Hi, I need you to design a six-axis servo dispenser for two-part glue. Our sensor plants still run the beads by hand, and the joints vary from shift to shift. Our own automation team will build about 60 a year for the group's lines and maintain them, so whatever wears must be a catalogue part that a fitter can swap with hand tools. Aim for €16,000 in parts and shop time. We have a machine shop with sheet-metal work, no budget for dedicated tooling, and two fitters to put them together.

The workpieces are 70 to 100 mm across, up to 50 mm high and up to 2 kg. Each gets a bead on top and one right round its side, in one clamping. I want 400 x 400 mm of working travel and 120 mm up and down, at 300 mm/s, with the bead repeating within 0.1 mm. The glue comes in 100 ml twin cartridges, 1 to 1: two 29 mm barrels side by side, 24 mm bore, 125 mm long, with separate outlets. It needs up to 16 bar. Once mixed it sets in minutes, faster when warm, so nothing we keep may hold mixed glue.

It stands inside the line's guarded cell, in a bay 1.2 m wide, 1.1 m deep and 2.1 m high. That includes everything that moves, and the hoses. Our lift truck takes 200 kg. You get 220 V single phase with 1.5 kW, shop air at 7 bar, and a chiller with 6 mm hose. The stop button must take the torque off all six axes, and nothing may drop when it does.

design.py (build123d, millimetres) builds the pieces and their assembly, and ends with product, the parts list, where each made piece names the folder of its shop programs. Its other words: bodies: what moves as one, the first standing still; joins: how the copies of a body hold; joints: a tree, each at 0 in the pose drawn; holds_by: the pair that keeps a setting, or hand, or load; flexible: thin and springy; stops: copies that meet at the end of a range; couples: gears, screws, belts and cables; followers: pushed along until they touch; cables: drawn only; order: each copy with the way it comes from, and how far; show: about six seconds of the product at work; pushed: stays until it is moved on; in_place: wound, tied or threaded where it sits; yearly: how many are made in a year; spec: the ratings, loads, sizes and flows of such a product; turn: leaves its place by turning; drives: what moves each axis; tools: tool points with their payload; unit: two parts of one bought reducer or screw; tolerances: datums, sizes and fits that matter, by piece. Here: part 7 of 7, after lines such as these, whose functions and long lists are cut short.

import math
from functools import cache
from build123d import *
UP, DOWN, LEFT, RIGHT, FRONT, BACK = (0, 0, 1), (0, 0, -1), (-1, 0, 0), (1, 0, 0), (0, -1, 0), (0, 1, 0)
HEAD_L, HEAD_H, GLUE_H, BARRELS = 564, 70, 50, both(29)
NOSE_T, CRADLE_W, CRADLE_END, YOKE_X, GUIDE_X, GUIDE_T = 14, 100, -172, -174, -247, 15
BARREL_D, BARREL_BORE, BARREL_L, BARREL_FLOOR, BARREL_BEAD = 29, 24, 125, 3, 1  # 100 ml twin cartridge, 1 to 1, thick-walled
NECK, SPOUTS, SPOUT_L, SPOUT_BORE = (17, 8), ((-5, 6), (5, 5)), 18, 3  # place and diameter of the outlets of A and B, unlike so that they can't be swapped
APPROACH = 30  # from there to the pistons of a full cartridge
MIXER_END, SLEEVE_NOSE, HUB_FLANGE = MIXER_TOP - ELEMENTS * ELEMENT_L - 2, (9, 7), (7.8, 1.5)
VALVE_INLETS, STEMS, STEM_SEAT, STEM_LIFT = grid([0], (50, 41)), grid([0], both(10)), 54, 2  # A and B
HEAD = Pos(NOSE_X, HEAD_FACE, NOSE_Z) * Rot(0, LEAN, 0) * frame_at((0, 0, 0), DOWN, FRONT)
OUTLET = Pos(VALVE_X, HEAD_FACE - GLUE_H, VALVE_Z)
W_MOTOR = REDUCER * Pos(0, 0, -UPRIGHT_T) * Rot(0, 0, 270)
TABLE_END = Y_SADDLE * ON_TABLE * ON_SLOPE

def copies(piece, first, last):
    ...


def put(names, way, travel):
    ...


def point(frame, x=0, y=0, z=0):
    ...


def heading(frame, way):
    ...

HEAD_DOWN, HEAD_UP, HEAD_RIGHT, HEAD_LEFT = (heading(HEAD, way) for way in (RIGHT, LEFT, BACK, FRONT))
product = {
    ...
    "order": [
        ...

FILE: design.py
        {"group": "electrics", "steps": [
            put(["Mounting plate-1"], FRONT, 20),
            put(["DIN rail-1"], FRONT, 30),
            put(copies("Button screw M4x8", 6, 7), FRONT, 20),
            put(["Terminal blocks-1"], RIGHT, 180),
            put(["Safety relay-1"], RIGHT, 120),
            put(["Contactor-1"], RIGHT, 90),
            put(copies("Servo drive", 1, 6), FRONT, 30),
            put(copies("Button screw M4x8", 8, 19), FRONT, 20),
            put(["Motion controller-1"], FRONT, 30),
            put(copies("Button screw M4x8", 20, 23), FRONT, 20),
            put(["Mains filter-1"], FRONT, 30),
            put(copies("Button screw M4x8", 24, 25), FRONT, 20),
            put(["Earth bar-1"], FRONT, 30),
            put(copies("Button screw M4x8", 26, 27), FRONT, 20),
            put(["Wire duct-1"], FRONT, 30),
            put(copies("Button screw M4x8", 28, 30), FRONT, 20),
            put(["Power supply-1"], FRONT, 30),
            put(copies("Button screw M3x10", 1, 4), BACK, 22),
            put(copies("Standoff", 1, 4), FRONT, 20),
            put(["Interface board-1"], FRONT, 30),
            put(copies("Button screw M3x6", 1, 4), FRONT, 18),]},
        {"put": ["@electrics"], "path": [[0, -60, 0], [720, 0, 0]]},
        {"put": copies("Button screw M5x20", 1, 6), "path": [[0, -220, 0], [720, 0, 0]]},
        {"group": "y slide", "steps": [
            put(["Slide bed-1"], UP, 30),
            put(copies("Dowel", 1, 2), UP, 15),
            put(copies("Rail", 1, 2), UP, 30),
            put(copies("Cap screw M4x16", 1, 18), UP, 28),
            put(copies("Rail block", 1, 4), BACK, 420),
            put(copies("Sensor", 1, 2), UP, 20),
            put(copies("Button screw M3x8", 1, 2), UP, 15),
            {"group": "y drive", "steps": [
                put(["Long ball screw-1", "Long ball nut-1"], BACK, 60),
                put(["Saddle-1"], FRONT, 450),
                put(copies("Button screw M5x20", 7, 10), BACK, 32),
                put(copies("Short buffer", 1, 2), FRONT, 20),
                put(copies("Short buffer", 3, 4), BACK, 20),
                put(["Bearing housing-1"], FRONT, 70),
                put(["Fixed bearing inner ring-1", "Fixed bearing outer ring-1"], FRONT, 60),
                put(["Fixed bearing inner ring-2", "Fixed bearing outer ring-2"], FRONT, 60),
                put(["Bearing spacer-1"], FRONT, 60),
                put(["Lock nut-1"], FRONT, 60),
                put(["Bearing shim-1"], FRONT, 60),
                put(["Motor mount-1"], FRONT, 60),
                put(copies("Cap screw M4x25", 1, 4), BACK, 37),
                put(["Coupling screw hub-1", "Coupling spider-1", "Coupling motor hub-1"], FRONT, 60),
                put(["Cap screw M3x10-1"], UP, 22),
                put(["Tail bearing inner ring-1", "Tail bearing outer ring-1"], BACK, 30),
                put(["Circlip-1"], BACK, 10),
                put(["End plate-1"], BACK, 30),
                put(["Slide motor flange-1", "Slide motor stator-1", "Slide motor encoder-1", "Slide motor rotor-1"], FRONT, 80),
                put(copies("Cap screw M5x16", 1, 4), FRONT, 28),
                put(["Cap screw M3x10-2"], UP, 22),
                put(["Sensor flag-1"], BACK, 20),
                put(copies("Button screw M3x6", 5, 6), BACK, 18),]},
            put(["@y drive"], UP, 80),
            put(copies("Cap screw M4x16", 19, 34), UP, 28),
            put(copies("Cap screw M5x16", 5, 10), DOWN, 28),
            put(copies("Cover post", 1, 2), UP, 60),
            put(copies("Cap screw M5x16", 11, 12), DOWN, 28),]},
        put(["@y slide"], UP, 60),
        put(copies("Cap screw M6x16", 1, 8), UP, 28),
        put(copies("Long dowel", 1, 2), UP, 30),
        put(["Y guard left-1"], LEFT, 90),
        put(["Y guard right-1"], RIGHT, 90),
        put(copies("Button screw M4x8", 31, 33), RIGHT, 20),
        put(copies("Button screw M4x8", 34, 36), LEFT, 20),
        put(["Y cover-1"], UP, 70),
        put(["Button screw M3x8-3"], RIGHT, 20),
        put(copies("Button screw M3x8", 4, 5), LEFT, 20),
        {"group": "rotary unit", "steps": [
            put(["Y table-1"], UP, 30),
            put(copies("Dowel", 5, 6), UP, 20),
            {"group": "tilt drive", "steps": [
                put(["Rear upright-1"], UP, 30),
                put(["Circular spline-1", "Flexspline-1"], FRONT, 40),
                put(copies("Cap screw M5x20", 1, 6), FRONT, 32),
                put(["Sensor standoff-1"], FRONT, 20),
                put(["Sensor-3"], FRONT, 20),
                put(["Button screw M3x8-6"], FRONT, 15),
                put(["Rear arm-1"], FRONT, 20),
                put(copies("Cap screw M5x20", 7, 12), FRONT, 32),
                put(["Home dog-1"], DOWN, 15),
                {"group": "tilt motor", "steps": [
                    put(["Tilt motor flange-1", "Tilt motor stator-1", "Tilt motor brake-1", "Tilt motor encoder-1", "Tilt motor rotor-1"], BACK, 50),
                    put(["Wave generator-1"], FRONT, 35),
                    put(["Set screw M5x6-1"], heading(W_MOTOR, BACK), 18),
                    put(["Set screw M5x6-2"], heading(W_MOTOR, LEFT), 18),]},
                put(["@tilt motor"], BACK, 50),
                put(copies("Cap screw M5x16", 13, 16), BACK, 28),]},
            put(["@tilt drive"], UP, 30),
            {"group": "front trunnion", "steps": [
                put(["Front arm-1"], UP, 30),
                put(["Pivot pin-1"], FRONT, 20),
                put(["Cap screw M6x16-9"], BACK, 28),
                put(["Cable drum-1"], FRONT, 50),
                put(["Cap screw M4x12-1"], FRONT, 45),
                put(["Cable clip-1"], FRONT, 20),
                put(["Clip washer-1"], FRONT, 20),
                put(["Button screw M4x10-1"], FRONT, 22),
                put(["Pivot bearing inner ring-1", "Pivot bearing outer ring-1"], FRONT, 20),
                put(["Front upright-1"], FRONT, 30),]},
            put(["@front trunnion"], UP, 180),
            put(copies("Cap screw M5x16", 17, 22), DOWN, 28),
            {"group": "spin drive", "steps": [
                put(["Cradle shelf-1"], UP, 30),
                put(["Stage housing-1", "Stage home sensor-1", "Stage table-1", "Stage pinion-1"], UP, 40),
                put(copies("Cap screw M5x30", 1, 4), UP, 42),
                put(["Spin motor flange-1", "Spin motor stator-1", "Spin motor brake-1", "Spin motor encoder-1", "Spin motor rotor-1"], DOWN, 40),
                put(copies("Cap screw M4x12", 2, 5), DOWN, 24),]},
            put(["@spin drive"], UP, 130),
            put(copies("Cap screw M5x12", 1, 4), UP, 24),
            put(["Platen hub-1"], UP, 20),
            put(copies("Cap screw M4x20", 1, 4), UP, 32),
            put(["Home dog-2"], LEFT, 15),
            put(["Dowel-7"], UP, 15),
            put(["Platen-1"], UP, 20),
            put(copies("Cap screw M5x12", 5, 8), UP, 24),]},
        put(copies("Dowel", 3, 4), UP, 20),
        put(["@rotary unit"], UP, 60),
        put(copies("Cap screw M5x30", 5, 8), UP, 42),
        put(["Y chain bracket-2"], UP, 20),
        put(copies("Button screw M4x8", 37, 38), UP, 20),
        put(["Chain end-2"], heading(TABLE_END, DOWN), 40),
        put(copies("Button screw M4x8", 39, 40), heading(TABLE_END, FRONT), 20),
        put(["Cable clip-2"], LEFT, 20),
        put(["Clip washer-2"], LEFT, 20),
        put(["Button screw M4x10-2"], LEFT, 22),
        {"group": "bridge", "steps": [
            put(["Slide bed-2"], FRONT, 30),
            put(copies("Dowel", 8, 9), FRONT, 15),
            put(copies("Rail", 3, 4), FRONT, 30),
            put(copies("Cap screw M4x16", 35, 52), FRONT, 28),
            put(copies("Rail block", 5, 8), RIGHT, 420),
            put(copies("Sensor", 4, 5), FRONT, 20),
            put(copies("Button screw M3x8", 7, 8), FRONT, 15),
            {"group": "x drive", "steps": [
                put(["Long ball screw-2", "Long ball nut-2"], RIGHT, 60),
                put(["Saddle-2"], LEFT, 450),
                put(copies("Button screw M5x20", 11, 14), RIGHT, 32),
                put(copies("Short buffer", 5, 6), LEFT, 20),
                put(copies("Short buffer", 7, 8), RIGHT, 20),
                put(["Bearing housing-2"], LEFT, 70),
                put(["Fixed bearing inner ring-3", "Fixed bearing outer ring-3"], LEFT, 60),
                put(["Fixed bearing inner ring-4", "Fixed bearing outer ring-4"], LEFT, 60),
                put(["Bearing spacer-2"], LEFT, 60),
                put(["Lock nut-2"], LEFT, 60),
                put(["Bearing shim-2"], LEFT, 60),
                put(["Motor mount-2"], LEFT, 60),
                put(copies("Cap screw M4x25", 5, 8), RIGHT, 37),
                put(["Coupling screw hub-2", "Coupling spider-2", "Coupling motor hub-2"], LEFT, 60),
                put(["Cap screw M3x10-3"], FRONT, 22),
                put(["Tail bearing inner ring-2", "Tail bearing outer ring-2"], RIGHT, 30),
                put(["Circlip-2"], RIGHT, 10),
                put(["End plate-2"], RIGHT, 30),
                put(["Slide motor flange-2", "Slide motor stator-2", "Slide motor encoder-2", "Slide motor rotor-2"], LEFT, 80),
                put(copies("Cap screw M5x16", 23, 26), LEFT, 28),
                put(["Cap screw M3x10-4"], FRONT, 22),
                put(["Sensor flag-2"], RIGHT, 20),
                put(copies("Button screw M3x6", 7, 8), RIGHT, 18),]},
            put(["@x drive"], FRONT, 80),
            put(copies("Cap screw M4x16", 53, 68), FRONT, 28),
            put(copies("Cap screw M5x16", 27, 32), BACK, 28),
            put(["Beam tube-1"], BACK, 40),
            put(copies("Cap screw M6x16", 10, 17), FRONT, 28),
            put(["Left post-1"], BACK, 120),
            put(["Right post-1"], RIGHT, 40),
            put(copies("Cap screw M6x35", 1, 4), LEFT, 47),
            put(copies("Cap screw M6x35", 5, 8), RIGHT, 47),
            put(copies("Long dowel", 3, 4), LEFT, 40),
            put(copies("Long dowel", 5, 6), RIGHT, 40),
            put(copies("Post foot", 1, 2), DOWN, 30),
            put(copies("Long dowel", 7, 10), DOWN, 30),
            put(copies("Cap screw M8x20", 1, 8), DOWN, 32),]},
        put(["@bridge"], UP, 420),
        put([*copies("Cap screw M8x16", 1, 2), *copies("Cap screw M8x16", 4, 5)], UP, 320),
        {"put": ["Cap screw M8x16-3"], "path": [[0, 0, 30], [-40, 0, 0]]},
        {"put": ["Cap screw M8x16-6"], "path": [[0, 0, 30], [40, 0, 0]]},
        put(copies("Long dowel", 11, 14), UP, 30),
        put(["Beam shroud-1"], BACK, 130),
        put(copies("Button screw M4x8", 41, 46), BACK, 20),
        {"group": "chain tray", "steps": [
            put(["Chain tray-1"], BACK, 30),
            put(["Weld stud-3"], UP, 12),
            put(["Contact washer-3"], UP, 12),
            put(["Earth lug-4"], UP, 12),
            put(["Toothed washer-4"], UP, 12),
            put(["Earth nut-3"], UP, 12),
            put([*copies("Bulkhead union", 1, 2), "Chiller socket-1"], UP, 30),
            put(copies("Union nut", 1, 3), DOWN, 30),]},
        put(["@chain tray"], BACK, 30),
        put(copies("Button screw M4x8", 47, 49), BACK, 20),
        put(["Chain end-3"], BACK, 50),
        put(copies("Button screw M4x8", 50, 51), DOWN, 20),
        {"group": "left post cover", "steps": [
            put(["Left post cover-1"], LEFT, 70),
            put(["Weld stud-4"], RIGHT, 12),
            put(["Contact washer-4"], RIGHT, 12),
            put(["Earth lug-5"], RIGHT, 12),
            put(["Toothed washer-5"], RIGHT, 12),
            put(["Earth nut-4"], RIGHT, 12),]},
        put(["@left post cover"], LEFT, 70),

        {"group": "right post cover", "steps": [
            put(["Right post cover-1"], RIGHT, 70),
            put(["Weld stud-5"], LEFT, 12),
            put(["Contact washer-5"], LEFT, 12),
            put(["Earth lug-6"], LEFT, 12),
            put(["Toothed washer-6"], LEFT, 12),
            put(["Earth nut-5"], LEFT, 12),
            put(copies("Clinch nut", 1, 2), FRONT, 10),]},
        put(["@right post cover"], RIGHT, 70),
        put(copies("Post grommet", 1, 2), BACK, 15),
        put(["Air regulator-1"], BACK, 30),
        put(copies("Button screw M4x6", 1, 2), BACK, 18),
        {"group": "x motor box", "steps": [
            put(["X motor box-1"], UP, 30),
            put(["X motor box back-1"], BACK, 20),
            put(["Weld stud-6"], FRONT, 12),
            put(["Contact washer-6"], FRONT, 12),
            put(["Earth lug-7"], FRONT, 12),
            put(["Toothed washer-7"], FRONT, 12),
            put(["Earth nut-6"], FRONT, 12),]},
        put(["@x motor box"], LEFT, 150),
        put([*copies("Button screw M4x8", 52, 55), *copies("Button screw M4x8", 61, 64)], FRONT, 20),
        put([*copies("Button screw M4x8", 56, 60), *copies("Button screw M4x8", 65, 69)], BACK, 20),
        put(copies("Button screw M4x8", 70, 71), UP, 20),
        put(["X cover-1"], FRONT, 40),
        put(copies("Button screw M4x10", 3, 6), FRONT, 22),
        put(copies("Dowel", 10, 11), FRONT, 20),
        put(["X plate-1"], FRONT, 40),
        put(copies("Cap screw M5x30", 9, 12), FRONT, 42),
        {"group": "z slide", "steps": [
            put(["Z bed-1"], FRONT, 30),
            put(copies("Dowel", 12, 13), FRONT, 15),
            put(copies("Mini rail", 1, 2), FRONT, 30),
            put(copies("Cap screw M3x12", 1, 12), FRONT, 24),
            put(copies("Mini rail block", 1, 4), DOWN, 260),
            {"group": "z drive", "steps": [
                put(["Z ball screw-1", "Z ball nut-1"], DOWN, 60),
                put(["Z saddle-1"], UP, 450),
                put(copies("Button screw M5x20", 15, 18), DOWN, 32),
                put(copies("Buffer", 1, 2), UP, 20),
                put(copies("Buffer", 3, 4), DOWN, 20),
                put(["Bearing housing-3"], UP, 70),
                put(["Fixed bearing inner ring-5", "Fixed bearing outer ring-5"], UP, 60),
                put(["Fixed bearing inner ring-6", "Fixed bearing outer ring-6"], UP, 60),
                put(["Bearing spacer-3"], UP, 60),
                put(["Lock nut-3"], UP, 60),
                put(["Bearing shim-3"], UP, 60),
                put(["Motor mount-3"], UP, 60),
                put(copies("Cap screw M4x25", 9, 12), DOWN, 37),
                put(["Coupling screw hub-3", "Coupling spider-3", "Coupling motor hub-3"], UP, 60),
                put(["Cap screw M3x10-5"], FRONT, 22),
                put(["Tail bearing inner ring-3", "Tail bearing outer ring-3"], DOWN, 30),
                put(["Circlip-3"], DOWN, 10),
                put(["Z end plate-1"], DOWN, 30),]},
            put(["@z drive"], FRONT, 80),
            put(copies("Cap screw M3x20", 1, 16), FRONT, 32),
            put(["Z stop-1"], FRONT, 60),
            put(copies("Cover post", 3, 4), FRONT, 60),
            put(copies("Cap screw M5x16", 33, 42), BACK, 28),
            put(["Hood base-1"], UP, 30),
            put(copies("Cap screw M5x16", 43, 44), UP, 28),
            put(["Z motor flange-1", "Z motor stator-1", "Z motor brake-1", "Z motor encoder-1", "Z motor rotor-1"], UP, 80),
            put(copies("Cap screw M5x16", 45, 48), UP, 28),
            put(["Cap screw M3x10-6"], FRONT, 22),
            put(["Z side left-1"], LEFT, 20),
            put(["Z side right-1"], RIGHT, 30),
            put(copies("Button screw M4x10", 7, 10), LEFT, 22),
            put(copies("Button screw M4x10", 11, 14), RIGHT, 22),
            put(copies("Sensor", 6, 7), RIGHT, 20),
            put(copies("Button screw M3x8", 9, 10), RIGHT, 15),
            {"group": "solenoid valve", "steps": [
                put(["Solenoid body-1", "Solenoid coil-1"], UP, 60),
                put(["Push elbow-1"], FRONT, 15),
                put(["Inlet fitting-1"], BACK, 15),]},
            put(["@solenoid valve"], LEFT, 30),
            put(copies("Cap screw M3x25", 1, 2), LEFT, 37),]},
        put(["@z slide"], FRONT, 60),
        put(copies("Cap screw M6x16", 18, 21), FRONT, 28),
        put(copies("Long dowel", 15, 16), FRONT, 30),
        put(["Z cover-1"], FRONT, 40),
        put(["Button screw M3x8-11"], LEFT, 20),
        put(copies("Button screw M3x8", 12, 13), RIGHT, 20),
        {"group": "chain arm", "steps": [
            put(["Chain arm-1"], BACK, 30),
            put(["Weld stud-7"], UP, 12),
            put(["Contact washer-7"], UP, 12),
            put(["Earth lug-8"], UP, 12),
            put(["Toothed washer-8"], UP, 12),
            put(["Earth nut-7"], UP, 12),]},
        put(["@chain arm"], BACK, 30),
        put(copies("Button screw M4x10", 15, 16), BACK, 22),
        put(["Chain end-4"], UP, 30),
        put(copies("Button screw M4x8", 72, 73), DOWN, 20),
        put(["Cable clip-4"], BACK, 20),
        put(["Clip washer-4"], BACK, 20),
        put(["Button screw M4x10-46"], BACK, 22),
        {"group": "z hood", "steps": [
            put(["Z hood-1"], UP, 30),
            put(["Z hood lid-1"], UP, 200),
            put(["Weld stud-8"], FRONT, 12),
            put(["Contact washer-8"], FRONT, 12),
            put(["Earth lug-9"], FRONT, 12),
            put(["Toothed washer-9"], FRONT, 12),
            put(["Earth nut-8"], FRONT, 12),
            put(copies("Grommet", 1, 2), UP, 15),
            put(["Thermostat-1", "Thermostat display-1"], FRONT, 70),
            {"put": ["Thermostat clip-1"], "path": [[0, 62, 0], [0, 0, -180]]},]},
        put(["@z hood"], UP, 140),
        put(copies("Button screw M3x6", 9, 10), LEFT, 18),
        put(copies("Button screw M3x6", 11, 12), RIGHT, 18),
        put(["Head adapter-1"], FRONT, 30),
        put(copies("Cap screw M5x12", 9, 12), FRONT, 24),
        {"group": "head", "steps": [
            put(["Head bed-1"], FRONT, 30),
            put(copies("Dowel", 14, 15), FRONT, 15),
            put(["Lead bush-1"], BACK, 20),
            put(["Cable clip-3"], BACK, 20),
            put(["Clip washer-3"], BACK, 20),
            put(["Button screw M4x10-17"], BACK, 22),
            put(copies("Mini rail", 3, 4), FRONT, 30),
            put(copies("Cap screw M3x12", 13, 24), FRONT, 24),
            put(copies("Mini rail block", 5, 8), HEAD_DOWN, 260),
            {"group": "plunger drive", "steps": [
                put(["Plunger ball screw-1", "Plunger ball nut-1"], HEAD_DOWN, 60),
                put(["Plunger slide-1"], HEAD_UP, 450),
                put(copies("Button screw M5x20", 19, 22), HEAD_DOWN, 32),
                put(copies("Buffer", 5, 6), HEAD_UP, 20),
                put(copies("Buffer", 7, 8), HEAD_DOWN, 20),
                put(["Plunger housing-1"], HEAD_UP, 70),
                put(["Fixed bearing inner ring-7", "Fixed bearing outer ring-7"], HEAD_UP, 60),
                put(["Fixed bearing inner ring-8", "Fixed bearing outer ring-8"], HEAD_UP, 60),
                put(["Bearing spacer-4"], HEAD_UP, 60),
                put(["Lock nut-4"], HEAD_UP, 60),
                put(["Bearing shim-4"], HEAD_UP, 60),
                put(["Bearing cap-1"], HEAD_UP, 60),
                put(copies("Cap screw M4x16", 69, 72), HEAD_UP, 60),
                put(["Tail bearing inner ring-4", "Tail bearing outer ring-4"], HEAD_DOWN, 30),
                put(["Circlip-4"], HEAD_DOWN, 10),
                put(["Guide plate-1"], HEAD_DOWN, 30),
                put(copies("Push rod", 1, 2), HEAD_DOWN, 170),
                {"group": "yoke", "steps": [
                    put(["Rod yoke-1"], UP, 20),
                    put(copies("Rod bush", 1, 2), HEAD_UP, 20),]},
                put(["@yoke"], HEAD_DOWN, 80),
                put(copies("Piston pad", 1, 2), HEAD_DOWN, 20),]},
            put(["@plunger drive"], FRONT, 80),
            put(copies("Cap screw M3x10", 7, 22), FRONT, 22),
            put(copies("Cap screw M5x16", 49, 56), BACK, 28),
            {"put": ["Cartridge cradle-1"], "path": [[50 * c for c in HEAD_DOWN], [0, -90, 0]]},
            put(copies("Dowel", 18, 19), FRONT, 15),
            put(copies("Dowel", 16, 17), BACK, 15),
            put(["Nose plate-1"], FRONT, 80),
            put(copies("Cap screw M5x70", 5, 8), FRONT, 82),
            put(copies("Cap screw M6x20", 1, 2), HEAD_DOWN, 35),
            put(copies("Cap screw M5x70", 1, 4), FRONT, 82),
            put(["Head side-1"], HEAD_LEFT, 30),
            {"group": "head side with sensors", "steps": [
                put(["Head side-2"], FRONT, 20),
                put(copies("Sensor", 8, 9), HEAD_LEFT, 20),
                put(copies("Button screw M3x8", 14, 15), HEAD_LEFT, 15),]},
            put(["@head side with sensors"], HEAD_RIGHT, 30),
            put(copies("Button screw M4x10", 18, 25), HEAD_LEFT, 22),
            put(copies("Button screw M4x10", 26, 33), HEAD_RIGHT, 22),
            put(["Head top plate-1"], HEAD_UP, 60),
            put(copies("Cap screw M5x16", 57, 59), HEAD_UP, 28),
            {"group": "plunger motor", "steps": [
                put(["Gearhead housing-1", "Gearhead ring-1", "Gearhead adapter-1", "Gearhead carrier-1", "Gearhead sun-1"], UP, 60),
                put(["Plunger motor flange-1", "Plunger motor stator-1", "Plunger motor encoder-1", "Plunger motor rotor-1"], HEAD_DOWN, 50),
                put(copies("Cap screw M5x16", 60, 63), HEAD_DOWN, 28),]},
            put(["@plunger motor"], HEAD_DOWN, 60),
            put(copies("Button screw M5x20", 23, 26), HEAD_UP, 32),
            {"group": "belt and pulleys", "steps": [
                put(["Gearhead pulley-1", "Screw pulley-1"], UP, 60),
                {"put": ["Belt-1"], "in_place": "wound"},]},
            put(["@belt and pulleys"], HEAD_UP, 40),
            put(["Set screw M5x6-3"], FRONT, 18),
            put(["Set screw M5x6-4"], FRONT, 18),
            {"group": "head cover", "steps": [
                put(["Head cover-1"], FRONT, 20),
                put(copies("Clinch nut", 3, 4), HEAD_DOWN, 10),]},
            put(["@head cover"], FRONT, 40),
            put(["Button screw M4x8-74"], FRONT, 20),
            put(copies("Cap screw M4x16", 73, 74), HEAD_UP, 28),
            put(["Belt box-1"], HEAD_UP, 60),
            put(copies("Button screw M4x8", 75, 76), FRONT, 20),]},
        put(["@head"], FRONT, 60),
        put(copies("Cap screw M6x16", 22, 25), FRONT, 28),
        {"group": "outlet", "steps": [
            put(["Manifold-1"], UP, 20),
            put(copies("Dowel", 20, 21), HEAD_UP, 15),
            put(copies("Dowel", 22, 23), LEFT, 15),
            put(["Spout seal A-1", "Spout seal B-1"], HEAD_UP, 15),
            {"group": "valve", "steps": [
                put(["Valve body-1", "Valve stem-1"], UP, 60),
                put(copies("O ring", 1, 2), RIGHT, 10),
                put(["Temperature probe-1"], LEFT, 15),]},
            put(["@valve"], LEFT, 30),
            put(copies("Cap screw M4x30", 1, 2), LEFT, 42),
            put(copies("Push fitting", 1, 4), LEFT, 15),]},
        put(["@outlet"], HEAD_DOWN, 30),
        put(copies("Cap screw M4x50", 1, 2), HEAD_DOWN, 80),
        put(["Static mixer-1"], DOWN, 60),
        put(["Needle-1"], DOWN, 12),
        put(["Mixer nut-1"], DOWN, 32),
        {"put": ["Cartridge-1", *copies("Cartridge piston", 1, 2)], "turn": {"at": point(HEAD, 1, 0, GLUE_H + BARREL_D / 2), "axis": HEAD_RIGHT, "angle": 0.9}, "path": [[(SPOUT_L + 1) * c for c in HEAD_UP], [0, -60, 0]]},
        {"group": "press plate", "steps": [
            put(["Press pad-1"], FRONT, 20),
            put(["Press plate-1"], FRONT, 20),
            put(copies("Button screw M4x6", 3, 6), FRONT, 20),]},
        put(["@press plate"], FRONT, 30),
        put(copies("Button screw M4x10", 34, 35), FRONT, 22),
        put(["Clamp bar-1"], FRONT, 20),
        put(copies("Button screw M4x10", 36, 37), FRONT, 22),
        {"put": copies("Cable tie", 1, 4), "in_place": "tied"},
        {"group": "button plate", "steps": [
            put(["Button plate-1"], UP, 20),
            put(copies("Push button", 1, 4), UP, 40),
            put(["Start button-1"], UP, 40),
            put(copies("Button nut", 1, 5), DOWN, 40),
            put(["Alarm lamp-1"], UP, 40),
            put(["Emergency stop body-1", "Emergency stop head-1"], UP, 40),
            put(copies("Fixing nut", 1, 2), DOWN, 40),
            put(["Emergency stop contacts-1"], DOWN, 20),]},
        put(["@button plate"], UP, 70),
        put(copies("Button screw M4x8", 77, 78), UP, 20),
        {"group": "right panel", "steps": [
            put(["Side panel-1"], RIGHT, 20),
            put(["Weld stud-9"], LEFT, 20),
            put(["Contact washer-9"], LEFT, 20),
            put(["Earth lug-10"], LEFT, 20),
            put(["Toothed washer-10"], LEFT, 20),
            put(["Earth nut-9"], LEFT, 20),
            put(["Fan-1"], LEFT, 20),
            put(copies("Button screw M4x10", 38, 41), RIGHT, 22),
            {"put": ["Fan nut-1", "Fan nut-3"], "path": [[-8, 0, 0], [0, 0, 30], [-40, 0, 0]]},
            {"put": ["Fan nut-2", "Fan nut-4"], "path": [[-8, 0, 0], [0, 0, -30], [-40, 0, 0]]},]},
        put(["@right panel"], RIGHT, 50),
        {"group": "left panel", "steps": [
            put(["Side panel-2"], LEFT, 20),
            put(["Weld stud-10"], RIGHT, 20),
            put(["Contact washer-10"], RIGHT, 20),
            put(["Earth lug-11"], RIGHT, 20),
            put(["Toothed washer-11"], RIGHT, 20),
            put(["Earth nut-10"], RIGHT, 20),
            put(["Fan-2"], RIGHT, 20),
            put(copies("Button screw M4x10", 42, 45), LEFT, 22),
            {"put": ["Fan nut-5", "Fan nut-7"], "path": [[8, 0, 0], [0, 0, 30], [40, 0, 0]]},
            {"put": ["Fan nut-6", "Fan nut-8"], "path": [[8, 0, 0], [0, 0, -30], [40, 0, 0]]},]},
        put(["@left panel"], LEFT, 50),
        {"group": "rear panel", "steps": [
            put(["Rear panel-1"], BACK, 20),
            put(["Weld stud-11"], FRONT, 20),
            put(["Contact washer-11"], FRONT, 20),
            put(["Earth lug-12"], FRONT, 20),
            put(["Toothed washer-12"], FRONT, 20),
            put(["Earth nut-11"], FRONT, 20),
            put(["Mains inlet-1"], BACK, 30),
            put(copies("Countersunk screw M3x8", 1, 2), BACK, 20),
            put(copies("Inlet nut", 1, 2), FRONT, 20),]},
        put(["@rear panel"], BACK, 50),
        {"group": "front panel", "steps": [
            put(["Front panel-1"], FRONT, 20),
            put(["Weld stud-12"], BACK, 20),
            put(["Contact washer-12"], BACK, 20),
            put(["Earth lug-13"], BACK, 20),
            put(["Toothed washer-13"], BACK, 20),
            put(["Earth nut-12"], BACK, 20),
            put(copies("Weld stud", 13, 14), BACK, 20),
            put(copies("Long standoff", 1, 2), BACK, 20),
            {"group": "breaker", "steps": [
                put(["Breaker rail-1"], BACK, 20),
                put(["Circuit breaker-1", "Breaker lever-1"], RIGHT, 100),]},
            put(["@breaker"], BACK, 80),
            put(copies("Button screw M4x8", 79, 80), BACK, 20),
            put(["Touch screen-1", "Touch screen glass-1"], FRONT, 40),
            put(copies("Screen clamp", 1, 2), BACK, 40),
            put(copies("Button screw M3x6", 13, 16), BACK, 18),
            put(["USB socket-1"], BACK, 20),
            put(["Pendant socket-1"], BACK, 20),
            put(copies("Button screw M3x6", 17, 20), FRONT, 18),]},
        put(["@front panel"], FRONT, 90),
        put(copies("Button screw M5x8", 1, 4), FRONT, 20),
        put(copies("Button screw M5x8", 5, 8), BACK, 20),
        put(copies("Button screw M5x8", 9, 12), RIGHT, 20),
        put(copies("Button screw M5x8", 13, 16), LEFT, 20),
        put(copies("Floor bracket", 1, 2), LEFT, 30),
        put(copies("Floor bracket", 3, 4), RIGHT, 30),
        put(copies("Button screw M5x20", 27, 30), LEFT, 32),
        put(copies("Button screw M5x20", 31, 34), RIGHT, 32),
        put(["Pendant back-1", "Pendant front-1", "Pendant keys-1", "Pendant display-1"], UP, 30),
        put(copies("Pendant plug", 1, 2), FRONT, 20),
    ],
    "show": [
        {"move": {"x": 49, "y": -50, "z": 11, "plunger": APPROACH}, "seconds": 0.6},
        {"move": {"x": 129, "plunger": APPROACH + 5, "valve": 2}, "seconds": 0.5},
        {"move": {"y": 30, "plunger": APPROACH + 10}, "seconds": 0.5},
        {"move": {"x": 49, "plunger": APPROACH + 15}, "seconds": 0.5},
        {"move": {"x": 200, "y": -31, "z": -18, "valve": 0}, "seconds": 0.6},
        {"move": {"tilt": -90, "spin": -180}, "seconds": 0.6},
        {"move": {"z": 89}, "seconds": 0.4},
        {"move": {"spin": 180, "plunger": APPROACH + 28, "valve": 2}, "seconds": 1.2, "steady": True},
        {"move": {"plunger": APPROACH + 27, "valve": 0, "z": -18}, "seconds": 0.4},
        {"move": {"x": -120, "y": -200, "tilt": 0, "spin": 0}, "seconds": 1.1},
        {"move": {"x": 0, "y": 0, "z": 0}, "seconds": 0.8},
    ],
    "spec": {"grams": 160000, "volts": 220, "watts": 1500,
             "flows": [{"of": "glue", "bar": 16, "in": point(HEAD, -NOSE_T - 20, y, GLUE_H), "out": point(OUTLET, z=MIXER_END - 3), "open": {"valve": STEM_LIFT}, "shut": {"valve": 0}} for y in BARRELS]},
}
